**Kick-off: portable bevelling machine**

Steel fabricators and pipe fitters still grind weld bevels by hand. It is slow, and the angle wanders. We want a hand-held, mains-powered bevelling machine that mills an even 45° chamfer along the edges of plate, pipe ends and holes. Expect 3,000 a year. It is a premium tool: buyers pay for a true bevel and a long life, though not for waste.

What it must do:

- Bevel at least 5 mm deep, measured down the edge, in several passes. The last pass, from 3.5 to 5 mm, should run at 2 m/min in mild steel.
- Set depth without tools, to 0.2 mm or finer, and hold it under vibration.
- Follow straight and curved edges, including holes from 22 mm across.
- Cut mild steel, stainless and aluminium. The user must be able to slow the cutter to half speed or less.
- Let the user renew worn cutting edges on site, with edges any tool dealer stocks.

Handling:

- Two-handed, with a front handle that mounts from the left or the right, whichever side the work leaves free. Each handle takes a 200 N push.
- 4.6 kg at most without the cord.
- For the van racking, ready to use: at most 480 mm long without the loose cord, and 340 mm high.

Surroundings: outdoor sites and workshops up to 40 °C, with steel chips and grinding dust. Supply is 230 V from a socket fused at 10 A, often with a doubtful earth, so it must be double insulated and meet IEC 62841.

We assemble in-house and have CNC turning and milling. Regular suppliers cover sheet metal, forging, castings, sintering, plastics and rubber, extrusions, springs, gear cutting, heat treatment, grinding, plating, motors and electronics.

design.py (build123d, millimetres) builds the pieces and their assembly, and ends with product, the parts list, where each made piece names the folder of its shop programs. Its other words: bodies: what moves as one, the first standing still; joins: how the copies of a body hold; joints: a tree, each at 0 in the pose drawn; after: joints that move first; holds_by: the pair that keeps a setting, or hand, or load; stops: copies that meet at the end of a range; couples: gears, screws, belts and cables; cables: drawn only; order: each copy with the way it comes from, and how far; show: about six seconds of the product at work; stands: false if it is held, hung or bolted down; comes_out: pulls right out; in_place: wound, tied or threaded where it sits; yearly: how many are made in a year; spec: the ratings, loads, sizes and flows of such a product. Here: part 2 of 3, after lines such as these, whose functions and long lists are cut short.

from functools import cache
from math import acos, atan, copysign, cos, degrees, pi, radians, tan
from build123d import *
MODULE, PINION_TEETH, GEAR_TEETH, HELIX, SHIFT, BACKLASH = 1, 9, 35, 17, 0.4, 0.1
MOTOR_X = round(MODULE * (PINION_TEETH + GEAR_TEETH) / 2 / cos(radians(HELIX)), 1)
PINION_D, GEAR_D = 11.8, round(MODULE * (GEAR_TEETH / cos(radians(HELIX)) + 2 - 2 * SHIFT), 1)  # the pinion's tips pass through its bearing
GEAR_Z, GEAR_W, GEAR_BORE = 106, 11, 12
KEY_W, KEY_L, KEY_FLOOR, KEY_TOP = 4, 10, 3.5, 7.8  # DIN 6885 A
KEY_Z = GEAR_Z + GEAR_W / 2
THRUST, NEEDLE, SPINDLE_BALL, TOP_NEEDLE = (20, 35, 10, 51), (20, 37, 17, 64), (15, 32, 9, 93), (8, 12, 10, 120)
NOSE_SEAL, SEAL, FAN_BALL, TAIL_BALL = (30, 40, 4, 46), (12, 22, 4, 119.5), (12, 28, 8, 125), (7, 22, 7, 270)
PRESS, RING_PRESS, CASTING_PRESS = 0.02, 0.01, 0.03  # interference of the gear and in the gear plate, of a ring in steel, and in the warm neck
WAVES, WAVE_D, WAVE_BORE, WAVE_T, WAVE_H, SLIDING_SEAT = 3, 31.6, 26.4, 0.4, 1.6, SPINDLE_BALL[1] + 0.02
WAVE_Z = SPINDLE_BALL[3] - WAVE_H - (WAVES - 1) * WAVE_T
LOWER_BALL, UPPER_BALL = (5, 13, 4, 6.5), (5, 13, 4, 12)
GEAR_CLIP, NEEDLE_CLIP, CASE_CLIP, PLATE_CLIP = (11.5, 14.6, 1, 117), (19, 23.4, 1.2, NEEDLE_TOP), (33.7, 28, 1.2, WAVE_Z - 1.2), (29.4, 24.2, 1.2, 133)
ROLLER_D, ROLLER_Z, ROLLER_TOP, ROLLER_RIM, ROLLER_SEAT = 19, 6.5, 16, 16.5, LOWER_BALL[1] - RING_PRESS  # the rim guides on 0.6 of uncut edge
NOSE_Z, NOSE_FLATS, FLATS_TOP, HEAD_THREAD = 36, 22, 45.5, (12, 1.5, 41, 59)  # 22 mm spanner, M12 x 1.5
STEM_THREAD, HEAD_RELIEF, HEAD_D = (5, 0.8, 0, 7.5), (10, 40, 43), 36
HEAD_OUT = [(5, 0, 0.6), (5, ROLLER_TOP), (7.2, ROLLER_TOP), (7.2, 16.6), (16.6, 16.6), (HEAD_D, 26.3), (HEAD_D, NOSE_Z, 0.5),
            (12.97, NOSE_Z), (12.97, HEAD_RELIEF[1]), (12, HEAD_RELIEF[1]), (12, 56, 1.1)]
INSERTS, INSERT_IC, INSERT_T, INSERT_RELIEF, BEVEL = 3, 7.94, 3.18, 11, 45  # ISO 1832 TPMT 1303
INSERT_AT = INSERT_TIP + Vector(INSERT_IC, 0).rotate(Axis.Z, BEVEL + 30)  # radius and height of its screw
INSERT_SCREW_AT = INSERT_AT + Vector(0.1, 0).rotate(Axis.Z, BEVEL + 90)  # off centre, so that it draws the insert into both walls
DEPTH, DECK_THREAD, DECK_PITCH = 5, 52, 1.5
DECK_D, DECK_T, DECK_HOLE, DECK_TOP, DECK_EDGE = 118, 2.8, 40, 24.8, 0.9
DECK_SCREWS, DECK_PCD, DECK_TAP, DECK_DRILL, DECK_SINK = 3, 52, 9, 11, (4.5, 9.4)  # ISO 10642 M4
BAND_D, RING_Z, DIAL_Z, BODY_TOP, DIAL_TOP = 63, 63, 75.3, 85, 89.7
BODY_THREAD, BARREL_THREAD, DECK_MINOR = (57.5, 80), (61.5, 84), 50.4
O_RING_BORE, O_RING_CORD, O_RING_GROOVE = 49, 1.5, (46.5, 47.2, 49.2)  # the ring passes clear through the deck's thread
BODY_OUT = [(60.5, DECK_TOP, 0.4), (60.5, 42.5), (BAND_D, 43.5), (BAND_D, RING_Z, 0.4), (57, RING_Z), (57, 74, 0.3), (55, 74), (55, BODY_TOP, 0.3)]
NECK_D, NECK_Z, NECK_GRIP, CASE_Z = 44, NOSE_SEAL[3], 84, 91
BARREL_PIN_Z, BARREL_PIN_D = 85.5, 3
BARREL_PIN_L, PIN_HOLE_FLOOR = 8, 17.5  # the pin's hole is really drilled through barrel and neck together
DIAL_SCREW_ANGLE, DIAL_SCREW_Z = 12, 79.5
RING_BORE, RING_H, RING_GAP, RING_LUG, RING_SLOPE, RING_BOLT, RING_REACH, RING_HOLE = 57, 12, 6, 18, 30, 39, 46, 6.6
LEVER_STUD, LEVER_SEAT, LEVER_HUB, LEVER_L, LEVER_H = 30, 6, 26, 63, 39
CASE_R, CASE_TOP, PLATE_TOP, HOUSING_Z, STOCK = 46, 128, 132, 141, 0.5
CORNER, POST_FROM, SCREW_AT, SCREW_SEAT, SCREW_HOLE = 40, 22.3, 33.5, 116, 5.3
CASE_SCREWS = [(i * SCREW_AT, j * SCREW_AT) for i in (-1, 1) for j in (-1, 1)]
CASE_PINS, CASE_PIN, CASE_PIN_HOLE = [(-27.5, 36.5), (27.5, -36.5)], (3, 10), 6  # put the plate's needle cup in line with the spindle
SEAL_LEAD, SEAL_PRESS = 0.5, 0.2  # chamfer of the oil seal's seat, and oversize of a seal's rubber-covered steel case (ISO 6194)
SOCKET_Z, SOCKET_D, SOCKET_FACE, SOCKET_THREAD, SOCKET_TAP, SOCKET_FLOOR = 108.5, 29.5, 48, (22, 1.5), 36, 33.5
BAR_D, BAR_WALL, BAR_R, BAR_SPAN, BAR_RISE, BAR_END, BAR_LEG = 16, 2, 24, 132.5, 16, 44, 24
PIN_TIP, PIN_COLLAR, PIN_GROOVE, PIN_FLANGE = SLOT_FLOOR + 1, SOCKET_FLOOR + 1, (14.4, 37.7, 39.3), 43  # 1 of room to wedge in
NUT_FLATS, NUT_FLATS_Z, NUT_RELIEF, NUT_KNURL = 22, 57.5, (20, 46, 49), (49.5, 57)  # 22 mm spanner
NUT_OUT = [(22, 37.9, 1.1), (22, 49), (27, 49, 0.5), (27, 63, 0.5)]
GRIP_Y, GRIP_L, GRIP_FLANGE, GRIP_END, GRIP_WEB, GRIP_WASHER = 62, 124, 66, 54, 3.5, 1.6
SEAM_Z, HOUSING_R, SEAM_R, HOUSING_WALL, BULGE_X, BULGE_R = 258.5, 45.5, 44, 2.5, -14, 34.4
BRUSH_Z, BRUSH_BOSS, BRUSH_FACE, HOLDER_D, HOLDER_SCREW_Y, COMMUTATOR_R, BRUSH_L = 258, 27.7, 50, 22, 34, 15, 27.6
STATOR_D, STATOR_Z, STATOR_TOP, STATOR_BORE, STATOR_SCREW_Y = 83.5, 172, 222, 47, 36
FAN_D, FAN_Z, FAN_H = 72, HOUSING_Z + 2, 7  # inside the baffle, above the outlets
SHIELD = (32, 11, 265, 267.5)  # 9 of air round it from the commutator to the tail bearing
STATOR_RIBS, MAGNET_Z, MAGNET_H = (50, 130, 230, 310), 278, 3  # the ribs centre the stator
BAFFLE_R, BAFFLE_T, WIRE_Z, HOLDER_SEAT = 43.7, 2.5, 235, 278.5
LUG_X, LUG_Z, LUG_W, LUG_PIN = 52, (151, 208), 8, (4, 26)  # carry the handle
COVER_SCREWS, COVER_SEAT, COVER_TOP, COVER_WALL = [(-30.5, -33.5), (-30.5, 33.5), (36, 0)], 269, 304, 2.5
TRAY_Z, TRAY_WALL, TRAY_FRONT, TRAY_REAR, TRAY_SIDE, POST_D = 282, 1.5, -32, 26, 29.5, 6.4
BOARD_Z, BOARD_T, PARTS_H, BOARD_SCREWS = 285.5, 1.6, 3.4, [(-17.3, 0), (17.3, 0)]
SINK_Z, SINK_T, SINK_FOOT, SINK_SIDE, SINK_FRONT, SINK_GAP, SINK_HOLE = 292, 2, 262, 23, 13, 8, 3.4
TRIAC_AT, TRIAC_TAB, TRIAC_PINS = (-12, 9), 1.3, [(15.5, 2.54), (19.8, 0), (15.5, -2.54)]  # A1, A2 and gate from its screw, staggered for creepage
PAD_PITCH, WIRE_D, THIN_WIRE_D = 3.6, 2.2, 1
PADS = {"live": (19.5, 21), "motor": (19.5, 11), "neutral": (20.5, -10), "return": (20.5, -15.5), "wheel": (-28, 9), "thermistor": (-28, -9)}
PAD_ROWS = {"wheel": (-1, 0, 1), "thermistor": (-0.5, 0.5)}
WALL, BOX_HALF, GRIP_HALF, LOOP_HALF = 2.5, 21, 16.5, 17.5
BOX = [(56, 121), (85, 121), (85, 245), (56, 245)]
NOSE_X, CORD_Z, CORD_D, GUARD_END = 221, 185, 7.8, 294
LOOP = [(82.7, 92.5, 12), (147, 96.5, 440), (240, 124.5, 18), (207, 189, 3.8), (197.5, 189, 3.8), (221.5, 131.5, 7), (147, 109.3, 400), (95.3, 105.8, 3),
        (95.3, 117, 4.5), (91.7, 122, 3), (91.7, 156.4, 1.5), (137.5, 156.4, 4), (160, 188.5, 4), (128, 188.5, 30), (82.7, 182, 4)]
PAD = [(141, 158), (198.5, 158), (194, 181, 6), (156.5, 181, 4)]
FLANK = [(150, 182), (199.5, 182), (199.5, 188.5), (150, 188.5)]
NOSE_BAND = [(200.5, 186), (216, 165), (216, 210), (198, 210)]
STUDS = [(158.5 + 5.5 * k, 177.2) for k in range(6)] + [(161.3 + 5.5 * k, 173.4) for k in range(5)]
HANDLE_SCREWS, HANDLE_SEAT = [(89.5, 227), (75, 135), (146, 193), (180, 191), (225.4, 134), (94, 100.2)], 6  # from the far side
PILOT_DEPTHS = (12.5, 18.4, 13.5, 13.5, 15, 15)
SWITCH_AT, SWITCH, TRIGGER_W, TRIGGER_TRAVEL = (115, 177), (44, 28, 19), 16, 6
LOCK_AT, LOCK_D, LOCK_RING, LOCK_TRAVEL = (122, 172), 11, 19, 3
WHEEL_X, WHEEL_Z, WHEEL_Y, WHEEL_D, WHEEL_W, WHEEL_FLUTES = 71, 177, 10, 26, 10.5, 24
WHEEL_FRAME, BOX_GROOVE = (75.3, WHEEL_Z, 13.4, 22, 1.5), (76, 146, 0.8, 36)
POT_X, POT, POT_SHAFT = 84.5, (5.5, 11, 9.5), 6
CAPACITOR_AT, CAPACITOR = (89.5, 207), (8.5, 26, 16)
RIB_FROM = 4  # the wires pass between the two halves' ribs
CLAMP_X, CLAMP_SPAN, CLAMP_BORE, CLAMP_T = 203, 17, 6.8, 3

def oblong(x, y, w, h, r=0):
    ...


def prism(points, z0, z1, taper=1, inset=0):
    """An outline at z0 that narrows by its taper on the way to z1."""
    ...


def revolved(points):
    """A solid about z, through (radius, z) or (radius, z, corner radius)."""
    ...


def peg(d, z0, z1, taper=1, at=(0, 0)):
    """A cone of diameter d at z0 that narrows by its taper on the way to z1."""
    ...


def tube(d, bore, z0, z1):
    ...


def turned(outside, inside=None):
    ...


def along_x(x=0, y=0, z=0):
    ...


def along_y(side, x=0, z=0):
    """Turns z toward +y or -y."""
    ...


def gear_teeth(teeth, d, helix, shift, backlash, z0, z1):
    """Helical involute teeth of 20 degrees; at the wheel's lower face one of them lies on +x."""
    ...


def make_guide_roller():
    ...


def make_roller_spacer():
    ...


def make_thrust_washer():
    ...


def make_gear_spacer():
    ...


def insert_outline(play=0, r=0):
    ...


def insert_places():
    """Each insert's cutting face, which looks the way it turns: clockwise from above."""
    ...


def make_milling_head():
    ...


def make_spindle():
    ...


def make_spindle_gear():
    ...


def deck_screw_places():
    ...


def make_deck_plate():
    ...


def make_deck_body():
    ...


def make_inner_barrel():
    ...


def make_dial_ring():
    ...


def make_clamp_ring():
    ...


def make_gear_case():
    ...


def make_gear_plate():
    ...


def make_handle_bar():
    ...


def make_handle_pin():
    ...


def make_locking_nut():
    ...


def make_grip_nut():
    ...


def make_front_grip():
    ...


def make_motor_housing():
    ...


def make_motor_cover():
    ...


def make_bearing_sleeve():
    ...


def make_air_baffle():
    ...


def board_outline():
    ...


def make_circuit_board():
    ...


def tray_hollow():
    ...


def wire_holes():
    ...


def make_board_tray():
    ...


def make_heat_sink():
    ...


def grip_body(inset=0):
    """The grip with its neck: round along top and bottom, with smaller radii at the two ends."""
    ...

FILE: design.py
@cache
def handle_body(inset=0):
    box = prism(BOX, -(inset > 0), BOX_HALF - inset, 1, inset)
    box = box.fillet(11 - inset, box.edges().group_by(Axis.Z)[-1].filter_by(Axis.X))
    loop = prism(LOOP, -(inset > 0), LOOP_HALF - inset, 1, inset)
    rim = loop.edges().group_by(Axis.Z)[-1]
    with BuildPart() as body:
        add(box.fillet(3 - inset, [e for e in box.faces().sort_by(Axis.X)[-1].edges() if e.center().Z > 0.5]))
        add(grip_body(inset))
        add(loop.chamfer(0.7, None, rim) if inset else loop.fillet(3.2, rim))
    return body.part

def saddle():
    """The motor housing and the gear case, on which the handle sits."""
    profile = [(0, 110), (CASE_R + 0.3, 110), (CASE_R + 0.3, HOUSING_Z), (HOUSING_R + 0.1, HOUSING_Z + 1), (SEAM_R + 0.1, SEAM_Z), (0, SEAM_Z)]
    return Pos(MOTOR_X, 0) * Rot(X=-90) * revolved(profile)


def handle_notches():
    """Openings across the parting: for the trigger and the cord guard."""
    return [prism(oblong(SWITCH_AT[0] - 0.8, 159, 41.6, 12), TRIGGER_W / 2 + 0.4, -1, -1), along_x(y=CORD_Z) * peg(15, NOSE_X - 6, NOSE_X + 2, 0)]


@cache
def handle_shell():
    with BuildPart() as ribs:
        for (x, y), (w, h, t), spread, horn in ((SWITCH_AT, SWITCH, 14, 5), (CAPACITOR_AT, CAPACITOR, 0, 3)):  # crossed ribs, notched for what they hold
            for offset in {-spread, spread}:
                add(prism(oblong(x + offset, y, 1.6, h + 2 * horn), RIB_FROM, BOX_HALF, -0.5))
            add(prism(oblong(x, y + spread * 0.7, w + 2 * horn, 1.6), RIB_FROM, BOX_HALF, -0.5))
            add(prism(oblong(x, y, w + 0.2, h + 0.2), t / 2 + 0.1, 0, -0.5), mode=Mode.SUBTRACT)
        for z in LUG_Z:
            add(peg(8.6, LUG_W / 2 + 0.1, BOX_HALF, -0.5, (MOTOR_X + LUG_X, z)))
            add([peg(LUG_PIN[0] + 0.05, LUG_PIN[1] / 2 + 0.2, 0, -0.3, (MOTOR_X + LUG_X, z)), peg(3, 1, BOX_HALF - WALL, 0.5, (MOTOR_X + LUG_X, z))], mode=Mode.SUBTRACT)
    with BuildPart() as shell:
        add(handle_body())
        for patch in (PAD, FLANK, NOSE_BAND):
            add(grip_body(-0.4) & prism(patch, 0, BOX_HALF, 2))
        with Locations(STUDS):
            add(peg(3.6, GRIP_HALF - 0.7, GRIP_HALF + 0.9, 35))
        add(handle_body(WALL) - ribs.part, mode=Mode.SUBTRACT)
        add([saddle(), *handle_notches()], mode=Mode.SUBTRACT)
    return shell.part


def near_windows():
    return [peg(LOCK_D + 3, 9, BOX_HALF + 3, -1, LOCK_AT), along_x(y=WHEEL_Z, z=WHEEL_Y) * peg(WHEEL_D + 1, WHEEL_X - 0.5, WHEEL_X + WHEEL_W + 0.5, 0)]


def screw_pilots():
    """Cored down to the wall, which lies lower where the grip is rounded."""
    return [peg(3.5, -1.5, depth, 0.5, at) for at, depth in zip(HANDLE_SCREWS, PILOT_DEPTHS)]


def clamp_screws():
    return [(CLAMP_X, CORD_Z + side * CLAMP_SPAN / 2) for side in (-1, 1)]


@cache
def make_near_handle():
    with BuildPart() as bosses:
        with Locations(HANDLE_SCREWS):
            add(peg(9.4, 0, BOX_HALF, -0.5))
        with Locations(clamp_screws()):
            add(peg(5.9, 0, BOX_HALF, -0.5))
        add(prism(oblong(CLAMP_X, CORD_Z, 2.4, CLAMP_SPAN), 0, BOX_HALF, -0.5))  # the cord's bed
        add(along_x(CLAMP_X, CORD_Z) * peg(CLAMP_BORE, -5, 5, 0), mode=Mode.SUBTRACT)
        add(prism(oblong(POT_X + 2.7, WHEEL_Z, 9.6, 15), WHEEL_Y - 3, BOX_HALF, -0.5))  # the potentiometer's slot
    with BuildPart() as half:
        add([handle_shell(), bosses.part & handle_body(WALL / 2)])
        add(peg(LOCK_RING, LOOP_HALF - 0.5, LOOP_HALF + 2, 20, LOCK_AT))
        add(prism(oblong(*WHEEL_FRAME), BOX_HALF - 1, BOX_HALF + 0.4, 5))
        add(prism(oblong(*BOX_GROOVE), BOX_HALF - 0.4, BOX_HALF + 1, -10), mode=Mode.SUBTRACT)
        with Locations(HANDLE_SCREWS):
            add(peg(7, 0, -1.5, 1))
        add(screw_pilots(), mode=Mode.SUBTRACT)
        with Locations(clamp_screws()):
            add(peg(2.4, 0, 11, 0.5), mode=Mode.SUBTRACT)
        add(prism(oblong(POT_X + POT[0] / 2, WHEEL_Z, POT[0] + 0.1, POT[1] + 0.1), WHEEL_Y + POT[2] / 2 + 0.05, 0, -0.5), mode=Mode.SUBTRACT)
        add(prism(oblong(POT_X - 1, WHEEL_Z, 4, 7.2), WHEEL_Y + 3.6, 0, -0.5), mode=Mode.SUBTRACT)
        add(near_windows(), mode=Mode.SUBTRACT)
    return half.part


def screw_wells():
    return [peg(8.4, HANDLE_SEAT, BOX_HALF + 2, -0.7, at) for at in HANDLE_SCREWS]

@cache
def far_handle_mirrored():
    with BuildPart() as bosses:
        with Locations(HANDLE_SCREWS):
            add(peg(12, 0, BOX_HALF, -0.7))
    with BuildPart() as half:
        add([handle_shell(), bosses.part & handle_body(WALL / 2)])
        add(prism(oblong(POT_X + 1.6, WHEEL_Z, 2, 8), POT[2] / 2 - WHEEL_Y + 0.1, GRIP_HALF - 1, -0.5))  # keeps the potentiometer in its slot
        add(screw_wells(), mode=Mode.SUBTRACT)
        with Locations(HANDLE_SCREWS):
            add([peg(7.2, 0, 1.7, 1), peg(4.7, 0, HANDLE_SEAT, 1)], mode=Mode.SUBTRACT)
    return half.part


def make_far_handle():
    return far_handle_mirrored().mirror(Plane.XY)


def make_speed_wheel():
    with BuildPart() as wheel:
        add(peg(WHEEL_D, 0, WHEEL_W, 0.6))
        with PolarLocations(WHEEL_D / 2 + 0.4, WHEEL_FLUTES):
            add(peg(2.2, 0, WHEEL_W, -0.6), mode=Mode.SUBTRACT)
        add(revolved([(5.4, 0), (10.2, 0), (10, WHEEL_W - 2.2), (5.6, WHEEL_W - 2.2)]), mode=Mode.SUBTRACT)
        add(peg(7.8, 0, 2.5, 1), mode=Mode.SUBTRACT)  # clears the bush
        add(peg(POT_SHAFT - 0.1, 0, WHEEL_W - 2.2, 0), mode=Mode.SUBTRACT)  # the shaft's knurl bites into it
    return wheel.part


def make_cord_clamp():
    with BuildPart() as clamp:
        add(prism(oblong(0, 0, 7, CLAMP_SPAN + 6.6, 3), 0, CLAMP_T))
        add(along_x() * peg(CLAMP_BORE + 5, -4, 4, 0) & prism(oblong(0, 0, 6.6, CLAMP_SPAN), 0, 7))
        add(along_x() * peg(CLAMP_BORE, -4, 4, 0), mode=Mode.SUBTRACT)
        with GridLocations(0, CLAMP_SPAN, 1, 2):
            add(peg(3.3, 0, CLAMP_T), mode=Mode.SUBTRACT)
    return clamp.part


def make_cord_guard():
    bore, length = CORD_D / 2, GUARD_END - NOSE_X
    return revolved([(bore, -5.6), (9.3, -5.6), (9.3, -WALL - 0.1), (7.45, -WALL - 0.1), (7.45, 0.1), (8, 0.1), (6.2, length - 5),
                     (7.8, length - 5, 1.5), (7.8, length, 3), (bore, length)])

# Bought parts

def make_ring(size, outer):
    """One ring of a sealed bearing."""
    bore, d, width, z = size
    between = bore + 0.32 * (d - bore)
    ends = lambda d, *edge: [(d, 0, *edge), (d, width, *edge)]
    return turned(ends(d, 0.3), ends(between + 0.4)) if outer else turned(ends(between), ends(bore, 0.3))


def make_thrust_half(upper):
    bore, d, width, z = THRUST
    if not upper:
        return turned([(d - 0.2, z), (d - 0.2, z + 3)], [(bore, z, 0.3), (bore, z + 3)])
    with BuildPart() as half:
        add([tube(d, bore + 1, z + width - 3, z + width), tube(d - 1, bore + 1, z + 4, z + width - 4)])
        with Locations((0, 0, z + width / 2 + 0.5)):
            with PolarLocations((bore + d) / 4, 13):
                Sphere(2.48)
    return half.part


def make_top_needle():
    bore, d, width, z = TOP_NEEDLE
    return turned([(d, z, 0.3), (d, z + width, 0.3)], [(bore + 0.04, z), (bore + 0.04, z + width - 0.6), (0, z + width - 0.6)])


def make_seal(size):
    bore, d, width, z = size
    web, rim = z + width - 1.5, (d + SEAL_PRESS) / 2
    return revolved([(bore / 2, z + 1), (bore / 2 + 1.5, z + 1), (bore / 2 + 1.5, web), (d / 2 - 1.5, web), (d / 2 - 1.5, z), (rim, z),
                     (rim, z + width), (bore / 2 + 0.7, z + width)])


def make_wave_washer():
    wave = (WAVE_H - WAVE_T) / 2
    rim = lambda d: Edge.make_spline([Vector(d / 2, 0, wave + wave * cos(radians(3 * a))).rotate(Axis.Z, a) for a in range(0, 360, 10)], periodic=True)
    with BuildPart() as washer:
        extrude(Face.make_surface_from_curves(rim(WAVE_BORE), rim(WAVE_D)), WAVE_T, dir=(0, 0, 1))
    return washer.part


def make_circlip(clip):
    groove, edge, thick, z = clip
    with BuildPart() as ring:
        add(tube(max(groove, edge), min(groove, edge), z, z + thick))
        with Locations((0, -groove / 2, z)):
            Box(3.5, groove, 2 * thick, mode=Mode.SUBTRACT)
    return ring.part


def make_wire_ring(bore, wire):
    with BuildPart() as ring:
        Torus((bore + wire) / 2, wire / 2)
    return ring.part


def make_key():
    with BuildPart() as key:
        with BuildSketch():
            SlotOverall(KEY_L, KEY_W)
        extrude(amount=KEY_W)
    return key.part


def make_screw(d, length, head, sockets=2):
    """head: its side as (radius, z), from the shank up; two slots make a cross recess, none a hexagon socket."""
    top = head[-1][1]
    with BuildPart() as screw:
        add(revolved([(0, -length), (0.38 * d, -length), (d / 2, 0.12 * d - length), (d / 2, head[0][1]), *head[(head[0][0] == d / 2):], (0, top)]))
        with BuildSketch(Plane.XY.offset(top)):
            for k in range(sockets):
                Rectangle(d, d / 5, rotation=90 * k)
            if not sockets:
                RegularPolygon(0.29 * d if top <= 0 else 0.375 * d, 6, major_radius=False)
        extrude(amount=-0.4 * d, mode=Mode.SUBTRACT)
    return screw.part


@cache
def make_pan_screw(d, length):
    return make_screw(d, length, [(0.95 * d, 0), (0.95 * d, 0.48 * d), (0.62 * d, 0.83 * d)])


def make_lock_nut(d, flats, height, overall):
    with BuildPart() as nut:
        with BuildSketch():
            RegularPolygon(flats / 2, 6, major_radius=False)
            Circle(d / 2, mode=Mode.SUBTRACT)
        extrude(amount=height)
        add(turned([(1.16 * flats, 0, 0.1 * d), (1.16 * flats, height, 0.1 * d)]), mode=Mode.INTERSECT)
        add(turned([(0.94 * flats, height), (0.94 * flats, overall, 0.07 * flats)], [(d, height), (d, overall)]))  # collar with its nylon ring
    return nut.part


INSERT_SCREW_HEAD = [(1.5, -1.7), (2.2, -0.5), (2.2, 0)]  # 60 degrees


def make_insert():
    with BuildPart() as insert:
        add(prism(insert_outline(r=0.7), 0, -INSERT_T, INSERT_RELIEF))
        add(Pos(INSERT_AT) * revolved([(0, -4), (1.6, -4), (1.6, -1.83), (2.3, -0.63), (2.3, 0), (0, 0)]), mode=Mode.SUBTRACT)
    return insert.part


def make_lever_insert():
    return make_screw(6, LEVER_STUD, [(6.5, 0), (6.5, LEVER_SEAT), (2.2, LEVER_SEAT), (2.2, LEVER_HUB - 3), (4.3, LEVER_HUB - 3), (4.3, LEVER_HUB - 0.5)], 1)


def make_lever():
    with BuildPart() as lever:
        for x, z, w, h in ((0, 18, 11.5, 9), (19, 22.5, 10, 7.8), (41, 31, 12, 8), (LEVER_L, LEVER_H - 3.7, 12.6, 7.4)):
            with BuildSketch(Plane((x, 0, z), x_dir=(0, 1, 0), z_dir=(1, 0, 0))):
                Ellipse(w / 2, h / 2)
        loft()
        fillet(lever.edges().group_by(Axis.X)[-1], 1.8)
        add(revolved([(0, LEVER_SEAT), (9.25, LEVER_SEAT), (8.1, LEVER_HUB, 1.5), (0, LEVER_HUB)]))
        add([peg(4.5, 0, LEVER_HUB, 0), peg(8.9, LEVER_HUB - 3, LEVER_HUB, 0)], mode=Mode.SUBTRACT)
    return lever.part


def make_armature():
    fan, tail = FAN_BALL[3] + FAN_BALL[2], TAIL_BALL[3]
    with BuildPart() as armature:
        add(turned([(12 + RING_PRESS, 118.5, 0.6), (12 + RING_PRESS, fan), (16, fan), (16, 156), (42, 156, 5), (42, STATOR_Z),
                    (STATOR_BORE - 1, STATOR_Z), (STATOR_BORE - 1, STATOR_TOP), (42, STATOR_TOP), (42, 238, 5), (24, 238), (24, 248),
                    (2 * COMMUTATOR_R, 248), (2 * COMMUTATOR_R, SHIELD[2]), (SHIELD[1], SHIELD[2]), (SHIELD[1], tail),
                    (7 + RING_PRESS / 2, tail), (7 + RING_PRESS / 2, MAGNET_Z + MAGNET_H)]))
        add(gear_teeth(PINION_TEETH, PINION_D, -HELIX, SHIFT, 0, GEAR_Z - 0.5, 118.5))
    return armature.part


def make_fan():
    with BuildPart() as fan:
        add([tube(FAN_D, 16, FAN_Z, FAN_Z + 1.5), tube(22, 16, FAN_Z, FAN_Z + 10)])
        add(tube(46, 43, PLATE_TOP + 1, FAN_Z))  # smooth skirt, which keeps dust from the bearing
        with BuildSketch(Plane.XY.offset(FAN_Z)):
            with PolarLocations(FAN_D / 2 - 9, 18):
                Rectangle(17, 1.4)
        extrude(amount=FAN_H)
    return fan.part


def make_stator():
    with BuildPart() as stator:
        with BuildSketch(Plane.XY.offset(STATOR_Z)):
            Circle(STATOR_D / 2)
            Rectangle(70, STATOR_D, mode=Mode.INTERSECT)
            with GridLocations(0, 2 * STATOR_SCREW_Y, 1, 2):
                Circle(2.3, mode=Mode.SUBTRACT)
        extrude(amount=STATOR_TOP - STATOR_Z)
        with BuildSketch(Plane.XY.offset(STATOR_Z - 15)):  # coil heads
            Circle(34)
            Rectangle(70, 48, mode=Mode.INTERSECT)
        extrude(amount=STATOR_TOP - STATOR_Z + 30)
        with BuildSketch(Plane.XY.offset(STATOR_Z - 15)):  # bore, and air ways between the poles
            Circle(STATOR_BORE / 2)
            Rectangle(22, 60)
        extrude(amount=STATOR_TOP - STATOR_Z + 30, mode=Mode.SUBTRACT)
    return stator.part


BRUSH_END = COMMUTATOR_R + BRUSH_L


def make_brush_holder():
    with BuildPart() as holder:
        add(turned([(18.7, 17), (18.7, 22), (HOLDER_D, 22), (HOLDER_D, BRUSH_FACE, 0.5)]))
        add([prism(oblong(0, 0, 7.1, 11.1), 0, BRUSH_FACE, 0), peg(16, BRUSH_END - 0.6, BRUSH_FACE, 0)], mode=Mode.SUBTRACT)
        with Locations([along_y(side, z=HOLDER_SCREW_Y) for side in (-1, 1)]):
            add(peg(4.3, 7, HOLDER_D, 0), mode=Mode.SUBTRACT)  # takes its screw's tip
        add(prism(oblong(0, -HOLDER_D / 2, 2.4, 2.6), BRUSH_FACE - 4, BRUSH_FACE, 0), mode=Mode.SUBTRACT)  # index notch
    return holder.part


def make_brush():
    with BuildPart() as brush:
        add(prism(oblong(0, 0, 7, 11), COMMUTATOR_R + 0.02, COMMUTATOR_R + 17, 0))  # carbon
        add(tube(6.4, 5.2, COMMUTATOR_R + 17, BRUSH_END - 0.6))  # spring
        add(prism(oblong(0, 0, 8.5, 12.5, 1), BRUSH_END - 0.6, BRUSH_END, 0))  # contact plate
    return brush.part


def make_brush_cap():
    with BuildPart() as cap:
        add(turned([(16, BRUSH_END, 0.5), (16, BRUSH_FACE, 0.6)]))
        add(prism(oblong(0, 0, 1.5, 11), BRUSH_FACE - 2, BRUSH_FACE, 0), mode=Mode.SUBTRACT)
    return cap.part


def make_triac():
    """TO-220, its tab up against the heat sink, its leads bent down through the board; the longest needs 12 of its 13."""
    with BuildPart() as triac:
        add([prism(oblong(0.3, 0, 6.4, 10), 0, -TRIAC_TAB, 0), prism(oblong(8, 0, 9, 10), 0, -4.5, 0)])
        Hole(1.85)
        for x, y in TRIAC_PINS:
            add([prism(oblong((x + 12) / 2, y, x - 12, 0.8), -2.4, -2.9, 0), prism(oblong(x, y, 0.5, 0.8), -2.4, BOARD_Z - 0.8 - SINK_Z, 0)])
    return triac.part


def make_potting():
    """Fills the tray up to the heat sink."""
    with BuildPart() as resin:
        add(tray_hollow())
        add(Pos(Z=BOARD_Z) * Solid.extrude(board_outline(), (0, 0, BOARD_T + PARTS_H)), mode=Mode.SUBTRACT)  # it also runs between the board's parts
        add(wire_holes(), mode=Mode.SUBTRACT)
        with Locations((*TRIAC_AT, SINK_Z)):
            add([make_triac(), peg(5.8, 0, -TRIAC_TAB - 2.6, 0)], mode=Mode.SUBTRACT)
    return resin.part


def block(at, size):
    return prism(oblong(*at, *size[:2]), -size[2] / 2, size[2] / 2, 0)


SWITCH_FOOT, SWITCH_TOP = SWITCH_AT[1] - SWITCH[1] / 2, SWITCH_AT[1] + SWITCH[1] / 2


def make_switch_body():
    with BuildPart() as body:
        add([block(SWITCH_AT, SWITCH), peg(LOCK_D + 2.6, 0, LOOP_HALF, 0, LOCK_AT)])
        add(block((SWITCH_AT[0], SWITCH_FOOT + 4.5), (12.2, 9, 8.2)), mode=Mode.SUBTRACT)
        add(peg(LOCK_D + 0.2, 10 - LOCK_TRAVEL, LOOP_HALF, 0, LOCK_AT), mode=Mode.SUBTRACT)
    return body.part


def make_trigger():
    back = SWITCH_FOOT - TRIGGER_TRAVEL
    with BuildPart() as trigger:
        with BuildSketch():
            with BuildLine():
                Polyline((134.5, 148), (134.5, back), (94, back), (94, 143.5))
                ThreePointArc((94, 143.5), (102, 148.7), (112, 146.8))
                ThreePointArc((112, 146.8), (121, 148.3), (130, 146.2))
                ThreePointArc((130, 146.2), (133, 146.3), (134.5, 148))
            make_face()
        extrude(amount=TRIGGER_W / 2, both=True)
        add(block((SWITCH_AT[0], back + 4.25), (12, 8.5, 8)))
    return trigger.part


def make_lock_pin():
    return Pos(*LOCK_AT) * turned([(LOCK_D, 10), (LOCK_D, LOOP_HALF + 5.5, 0.6)])


def make_pot_body():
    with BuildPart() as body:
        add([prism(oblong(0, 0, POT[2], POT[1]), -POT[0], 0, 0), peg(7, 0, 5, 0)])
        add(peg(POT_SHAFT + 0.1, -1, 5, 0), mode=Mode.SUBTRACT)
    return body.part


def make_pot_shaft():
    return turned([(POT_SHAFT, -1), (POT_SHAFT, POT_X - WHEEL_X - 2.2, 0.5)])


if __name__ == "__main__":
    here, motor, handle = Location(), Pos(MOTOR_X, 0), Rot(X=90)
    up = Rot(X=180)
    ring = Pos(Z=RING_Z)
    lever = ring * Pos(-RING_LUG, RING_BOLT, RING_H / 2) * Plane((0, 0, 0), x_dir=(0, 1, 0), z_dir=(-1, 0, 0)).location
    dial = Rot(Z=DIAL_SCREW_ANGLE)
    socket = along_y(1, MOTOR_X, SOCKET_Z) * Rot(Z=BAR_RISE)
    bar_end = socket * Pos(-BAR_SPAN, 0)
    grip = Pos(bar_end.position) * Pos(Y=GRIP_Y) * along_y(-1) * Rot(Z=90)
    grip_seat = grip * Pos(Z=GRIP_Y - BAR_END + GRIP_WEB)
    brushes = [motor * along_y(side, z=BRUSH_Z) * Rot(Z=90 + 90 * side) for side in (-1, 1)]
    triac = motor * Pos(*TRIAC_AT, SINK_Z)
    pot = handle * Pos(POT_X, WHEEL_Z, WHEEL_Y) * Rot(Y=-90)
    guard = handle * along_x(NOSE_X, CORD_Z)
    insert, holder, brush, cap = make_insert(), make_brush_holder(), make_brush(), make_brush_cap()
    roller_inner, roller_outer = make_ring(LOWER_BALL, False), make_ring(LOWER_BALL, True)
    roller_bearings = [Pos(Z=size[3]) for size in (LOWER_BALL, UPPER_BALL)]
    deck_screw, insert_screw = make_screw(4, 10, [(2, -2.48), (4.48, 0)], 0), make_screw(3, 6, INSERT_SCREW_HEAD, 0)
    lug_pin, case_pin = (turned([(d, 0, 0.1 * d), (d, length, 0.1 * d)]) for d, length in (LUG_PIN, CASE_PIN))
    wave_washer = make_wave_washer()
    assembly = Compound(children=[
        here * make_gear_case(),  # Gear case-1
        motor * make_gear_plate(),  # Gear plate-1
        *[motor * Pos(x, y, CASE_TOP - CASE_PIN[1] / 2) * case_pin for x, y in CASE_PINS],  # Case pin
        here * make_inner_barrel(),  # Inner barrel-1
        along_y(1, z=BARREL_PIN_Z) * Pos(Z=DECK_THREAD / 2 - 0.3) * tube(BARREL_PIN_D, 1.8, -BARREL_PIN_L, 0),  # Barrel pin-1
        Pos(Z=O_RING_GROOVE[1] + 1) * make_wire_ring(O_RING_GROOVE[0], O_RING_CORD),  # O-ring-1
        here * make_spindle(),  # Spindle-1
        here * make_seal(NOSE_SEAL),  # Nose seal-1
        here * make_thrust_half(False),  # Thrust bearing shaft washer-1
        here * make_thrust_half(True),  # Thrust bearing housing washer-1
        here * make_thrust_washer(),  # Thrust washer-1
        Pos(0, 0, NEEDLE[3]) * make_ring(NEEDLE, False),  # Needle bearing inner-1
        Pos(0, 0, NEEDLE[3]) * make_ring(NEEDLE, True),  # Needle bearing outer-1
        here * make_circlip(NEEDLE_CLIP),  # Spindle circlip-1
        here * make_circlip(CASE_CLIP),  # Case circlip-1
        *[Pos(Z=WAVE_Z + k * WAVE_T) * wave_washer for k in range(WAVES)],  # Wave washer
        Pos(0, 0, SPINDLE_BALL[3]) * make_ring(SPINDLE_BALL, False),  # Spindle bearing inner-1
        Pos(0, 0, SPINDLE_BALL[3]) * make_ring(SPINDLE_BALL, True),  # Spindle bearing outer-1
        here * make_gear_spacer(),  # Gear spacer-1
        along_x(KEY_FLOOR, 0, KEY_Z) * make_key(),  # Key-1
        here * make_spindle_gear(),  # Spindle gear-1
        here * make_circlip(GEAR_CLIP),  # Gear circlip-1
        here * make_top_needle(),  # Top needle bearing-1
        motor * make_seal(SEAL),  # Oil seal-1
        Pos(MOTOR_X, 0, FAN_BALL[3]) * make_ring(FAN_BALL, False),  # Fan bearing inner-1
        Pos(MOTOR_X, 0, FAN_BALL[3]) * make_ring(FAN_BALL, True),  # Fan bearing outer-1
        motor * make_circlip(PLATE_CLIP),  # Plate circlip-1
        motor * make_armature(),  # Armature-1
        motor * make_fan(),  # Fan-1
        motor * tube(*SHIELD),  # Commutator shield-1
        Pos(MOTOR_X, 0, TAIL_BALL[3]) * make_ring(TAIL_BALL, False),  # Tail bearing inner-1
        Pos(MOTOR_X, 0, TAIL_BALL[3]) * make_ring(TAIL_BALL, True),  # Tail bearing outer-1
        motor * tube(14, 7.05, MAGNET_Z, MAGNET_Z + MAGNET_H),  # Sensing ring-1
        motor * make_motor_housing(),  # Motor housing-1
        motor * make_bearing_sleeve(),  # Bearing sleeve-1
        motor * make_stator(),  # Stator-1
        *[motor * Pos(0, side * STATOR_SCREW_Y, STATOR_Z) * up * make_pan_screw(4.2, 60) for side in (-1, 1)],  # Stator screw
        motor * make_air_baffle(),  # Air baffle-1
        *[motor * Pos(x, y, SCREW_SEAT) * up * make_pan_screw(4.8, 38) for x, y in CASE_SCREWS],  # Case screw
        *[place * holder for place in brushes],  # Brush holder
        *[motor * Pos(0, side * HOLDER_SCREW_Y, HOLDER_SEAT) * make_pan_screw(4.2, 13) for side in (-1, 1)],  # Holder screw
        *[place * brush for place in brushes],  # Carbon brush
        *[place * cap for place in brushes],  # Brush cap
        motor * make_board_tray(),  # Board tray-1
        motor * Pos(Z=BOARD_Z) * make_circuit_board(),  # Circuit board-1
        motor * make_potting(),  # Potting-1
        *[motor * Pos(x, y, SINK_Z + SINK_T) * make_pan_screw(2.9, 19) for x, y in BOARD_SCREWS],  # Board screw
        motor * make_heat_sink(),  # Heat sink-1
        triac * make_triac(),  # Triac-1
        triac * Pos(Z=-TRIAC_TAB) * up * make_pan_screw(3, 8),  # Triac screw-1
        triac * Pos(Z=SINK_T) * make_lock_nut(3, 5.5, 2.4, 4),  # Triac nut-1
        motor * make_motor_cover(),  # Motor cover-1
        *[motor * Pos(x, y, COVER_SEAT) * make_pan_screw(4.8, 25) for x, y in COVER_SCREWS],  # Cover screw
        *[along_y(1, MOTOR_X + LUG_X, z) * Pos(Z=-LUG_PIN[1] / 2) * lug_pin for z in LUG_Z],  # Lug pin
        handle * make_near_handle(),  # Near handle-1
        handle * make_far_handle(),  # Far handle-1
        *[handle * Pos(x, y, -HANDLE_SEAT) * up * make_pan_screw(4.2, 16) for x, y in HANDLE_SCREWS],  # Handle screw
        handle * make_switch_body(),  # Switch body-1
        handle * make_trigger(),  # Trigger-1
        handle * make_lock_pin(),  # Lock pin-1

        handle * block(CAPACITOR_AT, CAPACITOR),  # Capacitor-1
        pot * make_pot_body(),  # Potentiometer body-1
        pot * make_pot_shaft(),  # Potentiometer shaft-1
        pot * Pos(Z=POT_X - WHEEL_X - WHEEL_W) * make_speed_wheel(),  # Speed wheel-1
        guard * make_cord_guard(),  # Cord guard-1
        guard * peg(CORD_D, CLAMP_X - NOSE_X - 10, GUARD_END - NOSE_X, 0),  # Mains cord-1
        handle * Pos(CLAMP_X, CORD_Z) * up * make_cord_clamp(),  # Cord clamp-1
        *[handle * Pos(x, y, -CLAMP_T) * up * make_pan_screw(2.9, 13) for x, y in clamp_screws()],  # Clamp screw
        here * make_milling_head(),  # Milling head-1
        *[place * insert for place in insert_places()],  # Cutting insert
        *[place * Pos(INSERT_SCREW_AT) * Pos(Z=-0.13) * insert_screw for place in insert_places()],  # Insert screw
        here * make_guide_roller(),  # Guide roller-1
        *[place * roller_inner for place in roller_bearings],  # Roller bearing inner
        *[place * roller_outer for place in roller_bearings],  # Roller bearing outer
        here * make_roller_spacer(),  # Roller spacer-1
        Pos(Z=ROLLER_Z) * up * make_lock_nut(5, 8, 4.7, 6.2),  # Roller nut-1
        here * make_deck_body(),  # Deck body-1
        Pos(Z=DECK_TOP) * make_deck_plate(),  # Deck plate-1

        *[Pos(p) * Pos(Z=DECK_TOP - DECK_T + 0.22) * up * deck_screw for p in deck_screw_places()],  # Deck screw
        ring * make_clamp_ring(),  # Clamp ring-1
        lever * make_lever_insert(),  # Clamp bolt-1
        lever * make_lever(),  # Clamp lever-1
        dial * make_dial_ring(),  # Dial ring-1
        dial * along_x(BODY_OUT[-1][0] / 2 + 4, 0, DIAL_SCREW_Z) * make_screw(4, 4, [(2, 0)], 0),  # Dial screw-1
        socket * make_handle_bar(),  # Handle bar-1
        socket * make_handle_pin(),  # Handle pin-1
        socket * make_locking_nut(),  # Locking nut-1
        socket * Pos(Z=PIN_GROOVE[1] + 0.8) * (make_wire_ring(PIN_GROOVE[0], 1.6) - block((8, 0), (4, 3.5, 2))),  # Retaining ring-1
        bar_end * make_grip_nut(),  # Grip nut-1
        grip * make_front_grip(),  # Front grip-1
        grip_seat * tube(16, 8.4, 0, GRIP_WASHER),  # Grip washer-1
        grip_seat * Pos(Z=GRIP_WASHER) * make_screw(8, 20, [(6.5, 0), (6.5, 7.3), (5.8, 8)], 0),  # Grip screw-1
    ])


def made(folder, material, finish, *threads):
    return {"folder": folder, "material": material, "finish": finish, "threads": list(threads)}


def bought(name, material, finish, grams, *threads, **more):
    return {"bought": name, "material": material, "finish": finish, "grams": grams, "threads": list(threads), **more}


def thread(male, d, pitch, z0, z1):
    return {"male": male, "d": d, "pitch": pitch, "from": [0, 0, z0], "to": [0, 0, z1]}


def copies(*names, count=1):
    return [f"{name}-{k + 1}" for name in names for k in range(count)]


def bearing(name, k=1):
    return [f"{name} inner-{k}", f"{name} outer-{k}"]


def put(what, way=None, travel=0):
    return {"put": [what] if isinstance(what, str) else what, **({"from": way, "travel": travel} if way else {})}


def wire(finish, *points, d=WIRE_D):
    points = [Vector(p) for p in points]
    ways = [(points[min(k + 1, len(points) - 1)] - points[max(k - 1, 0)]).normalized() for k in range(len(points))]
    return {"d": d, "finish": finish + " plastic", "through": [["frame", list(p), list(way)] for p, way in zip(points, ways)]}


def pad(name, k=0):
    """The last two points of a wire that comes through the tray's floor and is soldered into the board, k pitches along its row."""
    x, y = PADS[name]
    return [(MOTOR_X + x, y + k * PAD_PITCH, z) for z in (TRAY_Z - 4, BOARD_Z)]


def riser(y):
    """A wire's way up the handle and into the motor housing."""
    return [(82.6, y, 198), (82.4, y, 212), (74, y, 221), (72.5, y, WIRE_Z - 5), (68, y, WIRE_Z), (62, y, WIRE_Z)]


UP, DOWN, NEAR, FAR, FRONT, REAR = [0, 0, 1], [0, 0, -1], [0, -1, 0], [0, 1, 0], [-1, 0, 0], [1, 0, 0]
NYLON, BLACK, DARK, GREY, BLACKENED = "PA6-GF30", "#222222 plastic", "#2b2b2b plastic", "#9a9a9a plastic", "blackened steel"
ANODISED = "grey aluminium"  # hard-anodised
TURN = 360 / DECK_PITCH  # degrees of the deck for 1 mm of depth
DEEPEST = (CASE_Z - DIAL_TOP) * TURN  # a depth of 6.3
LEVER_SWING, LEVER_STOP = 70, 89.9
CUTTING_FACES = [list(place.z_axis.direction) for place in insert_places()]
THRUST_NAME, NEEDLE_NAME = "axial ball bearing 51104, 20 x 35 x 10", "needle roller bearing NA4904 with C3 clearance, 20 x 37 x 17"
LEVER_NAME = "adjustable clamping lever M6 x 30, lever 63 mm, zinc"
SWITCH_NAME = "two-pole tool switch with trigger and lock button, 10 A 250 V, body 44 x 28 x 19, travel 6"
ARMATURE_NAME = "armature of a universal motor 230 V 1500 W 23300 rpm, double-insulated shaft with 9-tooth helical pinion, commutator shield and fan"
POT_NAME = "rotary potentiometer 10k linear, body 9.5 x 11 x 5.5, insulating knurled shaft 6"
CORD_END = CLAMP_X - 10
WHEEL_LEAD = [(POT_X + 4, POT[2] / 2 - WHEEL_Y, WHEEL_Z), (89.5, -1, 183), (84, 0, 191), *riser(0),
              (59.5, 7, 238), (52, 13, 242), (36, 27, 241), (12, 27, 241), (-5, 13, 250), (-5, 11, 266)]

product = {
    "name": "Portable bevelling machine",
    "yearly": 3000,
    "pieces": {
        "Gear case": made("gear_case", "aluminium A380", "#a0a0a0 paint", *[
            {"male": False, "d": SOCKET_THREAD[0], "pitch": SOCKET_THREAD[1], "from": [MOTOR_X, side * SOCKET_TAP, SOCKET_Z], "to": [MOTOR_X, side * SOCKET_FACE, SOCKET_Z]}
            for side in (-1, 1)]),
        "Gear plate": made("gear_plate", "aluminium A380", "#a0a0a0 paint"),
        "Inner barrel": made("inner_barrel", "aluminium 6061-T6", ANODISED, thread(True, DECK_THREAD, DECK_PITCH, *BARREL_THREAD)),
        "Spindle": made("spindle", "case-hardening steel 16MnCr5", "steel", thread(False, *HEAD_THREAD)),
        "Thrust washer": made("thrust_washer", "steel C45", "steel"),
        "Gear spacer": made("gear_spacer", "steel C45", "steel"),
        "Spindle gear": made("spindle_gear", "case-hardening steel 16MnCr5", "steel"),
        "Milling head": made("milling_head", "alloy steel 42CrMo4", BLACKENED, thread(True, *HEAD_THREAD[:2], HEAD_RELIEF[2], HEAD_OUT[-1][1]), thread(True, *STEM_THREAD)),
        "Guide roller": made("guide_roller", "bearing steel 100Cr6", BLACKENED),
        "Roller spacer": made("roller_spacer", "steel C45", "steel"),
        "Deck body": made("deck_body", "aluminium 6061-T6", ANODISED, thread(False, DECK_THREAD, DECK_PITCH, *BODY_THREAD)),
        "Deck plate": made("deck_plate", "steel C45", BLACKENED),
        "Clamp ring": made("clamp_ring", "aluminium 6061-T6", ANODISED),
        "Dial ring": made("dial_ring", "aluminium 6061-T6", "aluminium"),
        "Handle bar": made("handle_bar", "mild steel S235", "zinc steel"),
        "Handle pin": made("handle_pin", "alloy steel 42CrMo4", "zinc steel"),
        "Grip nut": made("grip_nut", "mild steel S235", "zinc steel"),
        "Locking nut": made("locking_nut", "free-cutting steel 11SMnPb30", "zinc steel", thread(True, *SOCKET_THREAD, NUT_OUT[0][1], NUT_RELIEF[1])),
        "Front grip": made("front_grip", NYLON, DARK),
        "Motor housing": made("motor_housing", NYLON + " V0", BLACK),
        "Motor cover": made("motor_cover", NYLON + " V0", GREY),
        "Bearing sleeve": made("bearing_sleeve", "rubber NBR", "black rubber"),
        "Air baffle": made("air_baffle", NYLON + " V0", BLACK),
        "Near handle": made("near_handle", NYLON + " V0", DARK),
        "Far handle": made("far_handle", NYLON + " V0", DARK),
        "Speed wheel": made("speed_wheel", "PA6", "#7d7d7d plastic"),
        "Cord clamp": made("cord_clamp", NYLON, BLACK),
        "Cord guard": made("cord_guard", "rubber CR", "black rubber"),
        "Circuit board": made("circuit_board", "FR4", "green plastic"),
        "Heat sink": made("heat_sink", "aluminium 1050-H14", "aluminium"),  # heat-conducting paste under the triac
        "Board tray": made("board_tray", NYLON + " V0", BLACK),
        "Potting": bought("polyurethane potting resin, UL 94 V-0, 130 C, 0.6 W/mK", "polyurethane", BLACK, 26),
        "Armature": bought(ARMATURE_NAME, "steel", "steel", 830),
        "Fan": bought(ARMATURE_NAME, NYLON, "#111111 plastic", 15),
        "Commutator shield": bought(ARMATURE_NAME, "bakelite", BLACK, 2),
        "Stator": bought("stator of a universal motor 230 V 1500 W, 83.5 x 50, with NTC thermistor for the thermal cut-out", "silicon steel", "grey steel", 1100),
        "Brush holder": bought("brush holder 22 x 33 for a 7 x 11 brush, brass guide", "bakelite", BLACK, 16, thread(False, 16, 1, BRUSH_END - 0.6, BRUSH_FACE)),
        "Carbon brush": bought("carbon brush 7 x 11 x 17 on its spring, 2.7 N", "carbon graphite", "black", 3),
        "Brush cap": bought("slotted brush cap M16 x 1", "bakelite", BLACK, 2, thread(True, 16, 1, BRUSH_END, BRUSH_FACE)),
        "Sensing ring": bought("ring magnet 14 x 7 x 3, two poles across, plastic-bonded neodymium", "bonded neodymium", "black", 2),
        "Triac": bought("snubberless triac BTA16-600CW, 16 A 600 V, insulated TO-220", "epoxy", BLACK, 2),
        "Capacitor": bought("suppression capacitor 0.33 uF X2 275 V", "PBT", "yellow plastic", 4),
        "Switch body": bought(SWITCH_NAME, "pa6", BLACK, 27),
        "Trigger": bought(SWITCH_NAME, "pa6", "#6e6e6e plastic", 8),
        "Lock pin": bought(SWITCH_NAME, "pa6", "#7d7d7d plastic", 1),
        "Potentiometer body": bought(POT_NAME, "PBT", "green plastic", 2),
        "Potentiometer shaft": bought(POT_NAME, "PBT", BLACK, 1),
        "Mains cord": bought("mains cord H07RN-F 2 x 1 mm2, 3 m, with plug CEE 7/17, 16 A 250 V", "rubber", "black rubber", 8),
        "Clamp bolt": bought(LEVER_NAME, "mild steel", "steel", 16, thread(True, 6, 1, 0, -LEVER_STUD)),
        "Clamp lever": bought(LEVER_NAME, "zinc die casting", "#2b2b2b paint", 55),
        "Cutting insert": bought("carbide insert TPMT 130308, three ground edges, 11 degree relief", "tungsten carbide", "grey steel", 2.7),
        "Insert screw": bought("insert screw M3 x 6, 60 degree head", "alloy steel", BLACKENED, 0.4, thread(True, 3, 0.5, -1.7, -6)),
        "Thrust bearing shaft washer": bought(THRUST_NAME, "bearing steel 100Cr6", "steel", 15),
        "Thrust bearing housing washer": bought(THRUST_NAME, "bearing steel 100Cr6", "steel", 24),
        "Needle bearing inner": bought(NEEDLE_NAME, "bearing steel 100Cr6", "steel", 23),
        "Needle bearing outer": bought(NEEDLE_NAME, "bearing steel 100Cr6", "steel", 52),
        "Top needle bearing": bought("needle bearing cup BK0810 with closed end, 8 x 12 x 10", "case-hardened sheet steel", "steel", 3),
        **{f"{name} {ring}": {"bought": f"BEARING {number}"} for ring in ("inner", "outer")
           for name, number in (("Spindle bearing", 6002), ("Fan bearing", 6001), ("Tail bearing", 627), ("Roller bearing", 695))},
        "Oil seal": bought("shaft seal 12 x 22 x 4, FKM with a springless PTFE lip, to 25 m/s", "rubber FKM", "black rubber", 3),
        "Nose seal": bought("sealing ring for needle bearings G 30 x 40 x 4, springless lip, to 10 m/s", "rubber NBR", "black rubber", 4),
        "O-ring": {"bought": "ORING 46.5x1.5"},
        "Wave washer": bought("wave spring washer 31.6 x 26.4 x 0.4 for a 32 bore, 50 N", "spring steel", "steel", 0.7, flexible=True),
        "Gear circlip": bought("circlip DIN 471, 12 x 1", "spring steel", BLACKENED, 0.5, flexible=True),
        "Spindle circlip": bought("circlip DIN 471, 20 x 1.2", "spring steel", BLACKENED, 1.3, flexible=True),
        "Case circlip": bought("circlip DIN 472, 32 x 1.2", "spring steel", BLACKENED, 2.3, flexible=True),
        "Plate circlip": bought("circlip DIN 472, 28 x 1.2", "spring steel", BLACKENED, 1.8, flexible=True),
        "Retaining ring": bought("round wire snap ring DIN 7993 A16, on a shaft 16, wire 1.6", "spring steel", BLACKENED, 0.7, flexible=True),
        "Key": bought("parallel key DIN6885 A 4 x 4 x 10, steel C45", "steel C45", "steel", 1.2),
        "Barrel pin": bought("slotted spring pin ISO 8752 3 x 8, heavy duty, 6.32 kN", "spring steel", BLACKENED, 0.3),
        **{name: {"bought": size} for name, size in {
            "Lug pin": "ISO2338 4x26", "Case pin": "ISO2338 3x10", "Stator screw": "TAPPING 4.2x60", "Case screw": "TAPPING 4.8x38", "Holder screw": "TAPPING 4.2x13",
            "Board screw": "TAPPING 2.9x19", "Handle screw": "TAPPING 4.2x16", "Clamp screw": "TAPPING 2.9x13", "Triac screw": "ISO7045 M3x8",
            "Triac nut": "ISO10511 M3", "Roller nut": "ISO7040 M5", "Dial screw": "ISO4026 M4x4", "Grip washer": "ISO7089 M8"}.items()},
        "Deck screw": {"bought": "ISO10642 M4x10"},  # set with thread locker
        "Grip screw": {"bought": "ISO4762 M8x20"},  # set with thread locker
        "Cover screw": {"bought": "TAPPING 4.8x25", "finish": BLACKENED},
    },
    "bodies": {
        "frame": ["Gear case-1"],
        "armature": copies("Armature", "Fan", "Commutator shield", "Fan bearing inner", "Tail bearing inner", "Sensing ring"),
        "spindle": copies("Spindle", "Thrust bearing shaft washer", "Needle bearing inner", "Spindle circlip", "Spindle bearing inner", "Gear spacer", "Key",
                          "Spindle gear", "Gear circlip", "Milling head", "Roller spacer", "Roller nut")
                   + copies("Cutting insert", "Insert screw", count=INSERTS) + copies("Roller bearing inner", count=2),
        "roller": ["Guide roller-1", *copies("Roller bearing outer", count=2)],
        # Once loosened, the clamp ring and the dial can be turned on the deck body
        "deck": copies("Deck body", "Deck plate", "Clamp ring", "Dial ring", "Dial screw") + copies("Deck screw", count=DECK_SCREWS),
        "lever": copies("Clamp bolt", "Clamp lever"),
        "trigger": ["Trigger-1"],
        "lock pin": ["Lock pin-1"],
        "wheel": copies("Speed wheel", "Potentiometer shaft"),
    },
    "joins": [
        *[[f"{a}-1", f"{b}-1", "press"] for a, b in (
            ("Inner barrel", "Gear case"), ("Barrel pin", "Inner barrel"), ("Needle bearing outer", "Gear case"), ("Nose seal", "Gear case"),
            ("Needle bearing inner", "Spindle"), ("Spindle bearing inner", "Spindle"), ("Thrust bearing shaft washer", "Spindle"), ("Spindle gear", "Spindle"),
            ("Top needle bearing", "Gear plate"), ("Oil seal", "Gear plate"), ("Fan bearing outer", "Gear plate"), ("Fan bearing inner", "Armature"),
            ("Tail bearing inner", "Armature"), ("Tail bearing outer", "Bearing sleeve"), ("Bearing sleeve", "Motor housing"),
            ("Speed wheel", "Potentiometer shaft"))],
        *[[ring, "Guide roller-1", "press"] for ring in copies("Roller bearing outer", count=2)],
        *[[pin, "Motor housing-1", "press"] for pin in copies("Lug pin", count=2)],
        *[[pin, "Gear case-1", "press"] for pin in copies("Case pin", count=2)],
        ["Handle pin-1", "Handle bar-1", "solder"],  # silver-brazed with a torch
        ["Grip nut-1", "Handle bar-1", "solder"],  # silver-brazed with a torch
        ["Triac-1", "Circuit board-1", "solder"],
        *[["Potting-1", other, "glue"] for other in copies("Board tray", "Circuit board")],
        ["Sensing ring-1", "Armature-1", "glue"],
        ["Clamp ring-1", "Deck body-1", "clamp"],
        ["Mains cord-1", "Cord clamp-1", "clamp"],
    ],
    "joints": [
        {"name": "motor", "type": "hinge", "on": "frame", "moves": "armature", "at": [MOTOR_X, 0, STATOR_Z], "axis": UP},
        {"name": "spindle", "type": "hinge", "on": "frame", "moves": "spindle", "at": [0, 0, GEAR_Z], "axis": UP},
        {"name": "roller", "type": "hinge", "on": "spindle", "moves": "roller", "at": [0, 0, ROLLER_Z], "axis": UP},
        {"name": "depth", "type": "screw", "on": "frame", "moves": "deck", "at": [0, 0, RING_Z], "axis": UP, "pitch": DECK_PITCH,
         "range": [(NECK_Z - BODY_TOP) * TURN, DEEPEST], "after": {"lever": LEVER_SWING}, "comes_out": True, "holds_by": ["Deck body-1", "Inner barrel-1"]},
        # One swing of the lever; it can also be lifted off its teeth and set back for another
        {"name": "lever", "type": "screw", "on": "deck", "moves": "lever", "at": [0, RING_BOLT, RING_Z + RING_H / 2], "axis": FRONT, "pitch": 1, "range": [0, LEVER_STOP]},
        {"name": "trigger", "type": "slide", "on": "frame", "moves": "trigger", "at": [SWITCH_AT[0], 0, SWITCH_FOOT], "axis": UP, "range": [0, TRIGGER_TRAVEL]},
        {"name": "lock", "type": "slide", "on": "frame", "moves": "lock pin", "at": [LOCK_AT[0], -LOOP_HALF, LOCK_AT[1]], "axis": FAR, "range": [0, LOCK_TRAVEL],
         "after": {"trigger": TRIGGER_TRAVEL}},
        {"name": "speed", "type": "hinge", "on": "frame", "moves": "wheel", "at": [POT_X, -WHEEL_Y, WHEEL_Z], "axis": REAR, "range": [-150, 150],
         "holds_by": ["Potentiometer shaft-1", "Potentiometer body-1"]},
    ],
    "stops": [
        {"joint": "depth", "at": DEEPEST, "between": ["Dial ring-1", "Gear case-1"]},
        {"joint": "lever", "at": 0, "between": ["Clamp bolt-1", "Clamp ring-1"]},  # tight, the tongues on the barrel's thread; their bend is not drawn
        {"joint": "lever", "at": LEVER_STOP, "between": ["Clamp lever-1", "Deck plate-1"]},
        {"joint": "trigger", "at": TRIGGER_TRAVEL, "between": ["Trigger-1", "Switch body-1"]},
    ],
    "couples": [{"follows": "spindle", "drive": "motor", "ratio": -PINION_TEETH / GEAR_TEETH, "between": ["Spindle gear-1", "Armature-1"]}],
    "cables": [
        # Cord to switch, switch to board and capacitor, board to the field coils, coils to the brushes, then wheel and thermistor to board
        *[wire(colour, (CORD_END, y / 2, CORD_Z), (180, y, 182), (146, y, 183), (SWITCH_AT[0] + SWITCH[0] / 2, y, 182)) for colour, y in (("brown", 3), ("blue", -3))],
        wire("brown", (98, 0.5, SWITCH_TOP), (94, 0.5, 192.5), (85, 1, 192.5), *riser(2.3), (59.5, 9, 239), (48, 19, 257), (45, 21, 268), *pad("live")),
        wire("blue", (98, -0.5, SWITCH_TOP), (94, -0.5, 192.5), (85, -1, 192.5), *riser(-2.3), (59.5, -9, 239), (48, -12, 257), (46, -11, 268), *pad("neutral")),
        *[wire(colour, (CAPACITOR_AT[0] + CAPACITOR[0] / 2, y, 198), (97, y, 195), (97, y, SWITCH_TOP), d=1.2) for colour, y in (("brown", 4), ("blue", -4))],
        wire("black", *pad("motor")[::-1], (44, 13, 268), (44, 17, 255), (43, 20, STATOR_TOP + 15)),
        wire("blue", *pad("return")[::-1], (45, -17, 268), (45, -19, 255), (43, -20, STATOR_TOP + 15)),
        *[wire("black", (MOTOR_X - 17, side * 21, STATOR_TOP + 15), (MOTOR_X - 6, side * 16.5, 243), (MOTOR_X, side * 17.3, BRUSH_Z - 9.35), d=1.8) for side in (-1, 1)],
        *[wire(colour, *[(x + k, y, z + k) for x, y, z in WHEEL_LEAD], *pad("wheel", k), d=THIN_WIRE_D)
          for k, colour in zip(PAD_ROWS["wheel"], ("black", "yellow", "red"))],
        *[wire("white", (MOTOR_X - 28, 2 * k - 12, STATOR_TOP + 15), (-6, 2 * k - 12, 257), *pad("thermistor", k), d=THIN_WIRE_D) for k in PAD_ROWS["thermistor"]],
    ],
    "order": [
        put("Gear case-1"), put(copies("Case pin", count=2), UP, 8), put("Case circlip-1", UP, 42),
        put("Inner barrel-1", DOWN, 52), put("Barrel pin-1", FAR, 14), put("O-ring-1", DOWN, 8),
        {"group": "spindle", "steps": [
            put("Spindle-1"), put(copies("Thrust bearing shaft washer", "Thrust bearing housing washer"), UP, 90), put("Thrust washer-1", UP, 80),
            put(bearing("Needle bearing"), UP, 75), put("Spindle circlip-1", UP, 60)]},
        put("@spindle", DOWN, 95), put("Nose seal-1", DOWN, 16), *[put(washer, UP, 42) for washer in copies("Wave washer", count=WAVES)],

        put(bearing("Spindle bearing"), UP, 40), put("Gear spacer-1", UP, 30), {"put": ["Key-1"], "path": [[4, 0, 0], [0, 0, 25]]},
        put("Spindle gear-1", UP, 26), put("Gear circlip-1", UP, 15),
        {"group": "rotor", "steps": [
            put("Gear plate-1"), put("Top needle bearing-1", DOWN, 14), put(bearing("Fan bearing"), UP, 20), put("Plate circlip-1", UP, 12),
            put(copies("Armature", "Fan", "Commutator shield"), UP, 40), put("Oil seal-1", DOWN, 20), put(bearing("Tail bearing"), UP, 20)]},
        put("@rotor", UP, 30),
        {"group": "field", "steps": [
            put("Motor housing-1"), put("Bearing sleeve-1", DOWN, 140), put("Stator-1", DOWN, 100), put(copies("Stator screw", count=2), DOWN, 100), put("Air baffle-1", DOWN, 16),
            put("Brush holder-1", NEAR, 36), put("Brush holder-2", FAR, 36), put(copies("Holder screw", count=2), UP, 15), put(copies("Lug pin", count=2), FAR, 65)]},
        put("@field", UP, 150), put(copies("Case screw", count=4), DOWN, 60), put("Sensing ring-1", UP, 8),
        {"group": "triac", "steps": [put("Heat sink-1"), put("Triac-1", DOWN, 35), put("Triac screw-1", DOWN, 40), put("Triac nut-1", UP, 6)]},
        {"group": "board", "steps": [put("Circuit board-1"), put("@triac", UP, 30)]},
        {"group": "controller", "steps": [put("Board tray-1"), put("@board", UP, 35), {"put": ["Potting-1"], "in_place": "poured"}]},
        put("@controller", UP, 25), put(copies("Board screw", count=2), UP, 22),
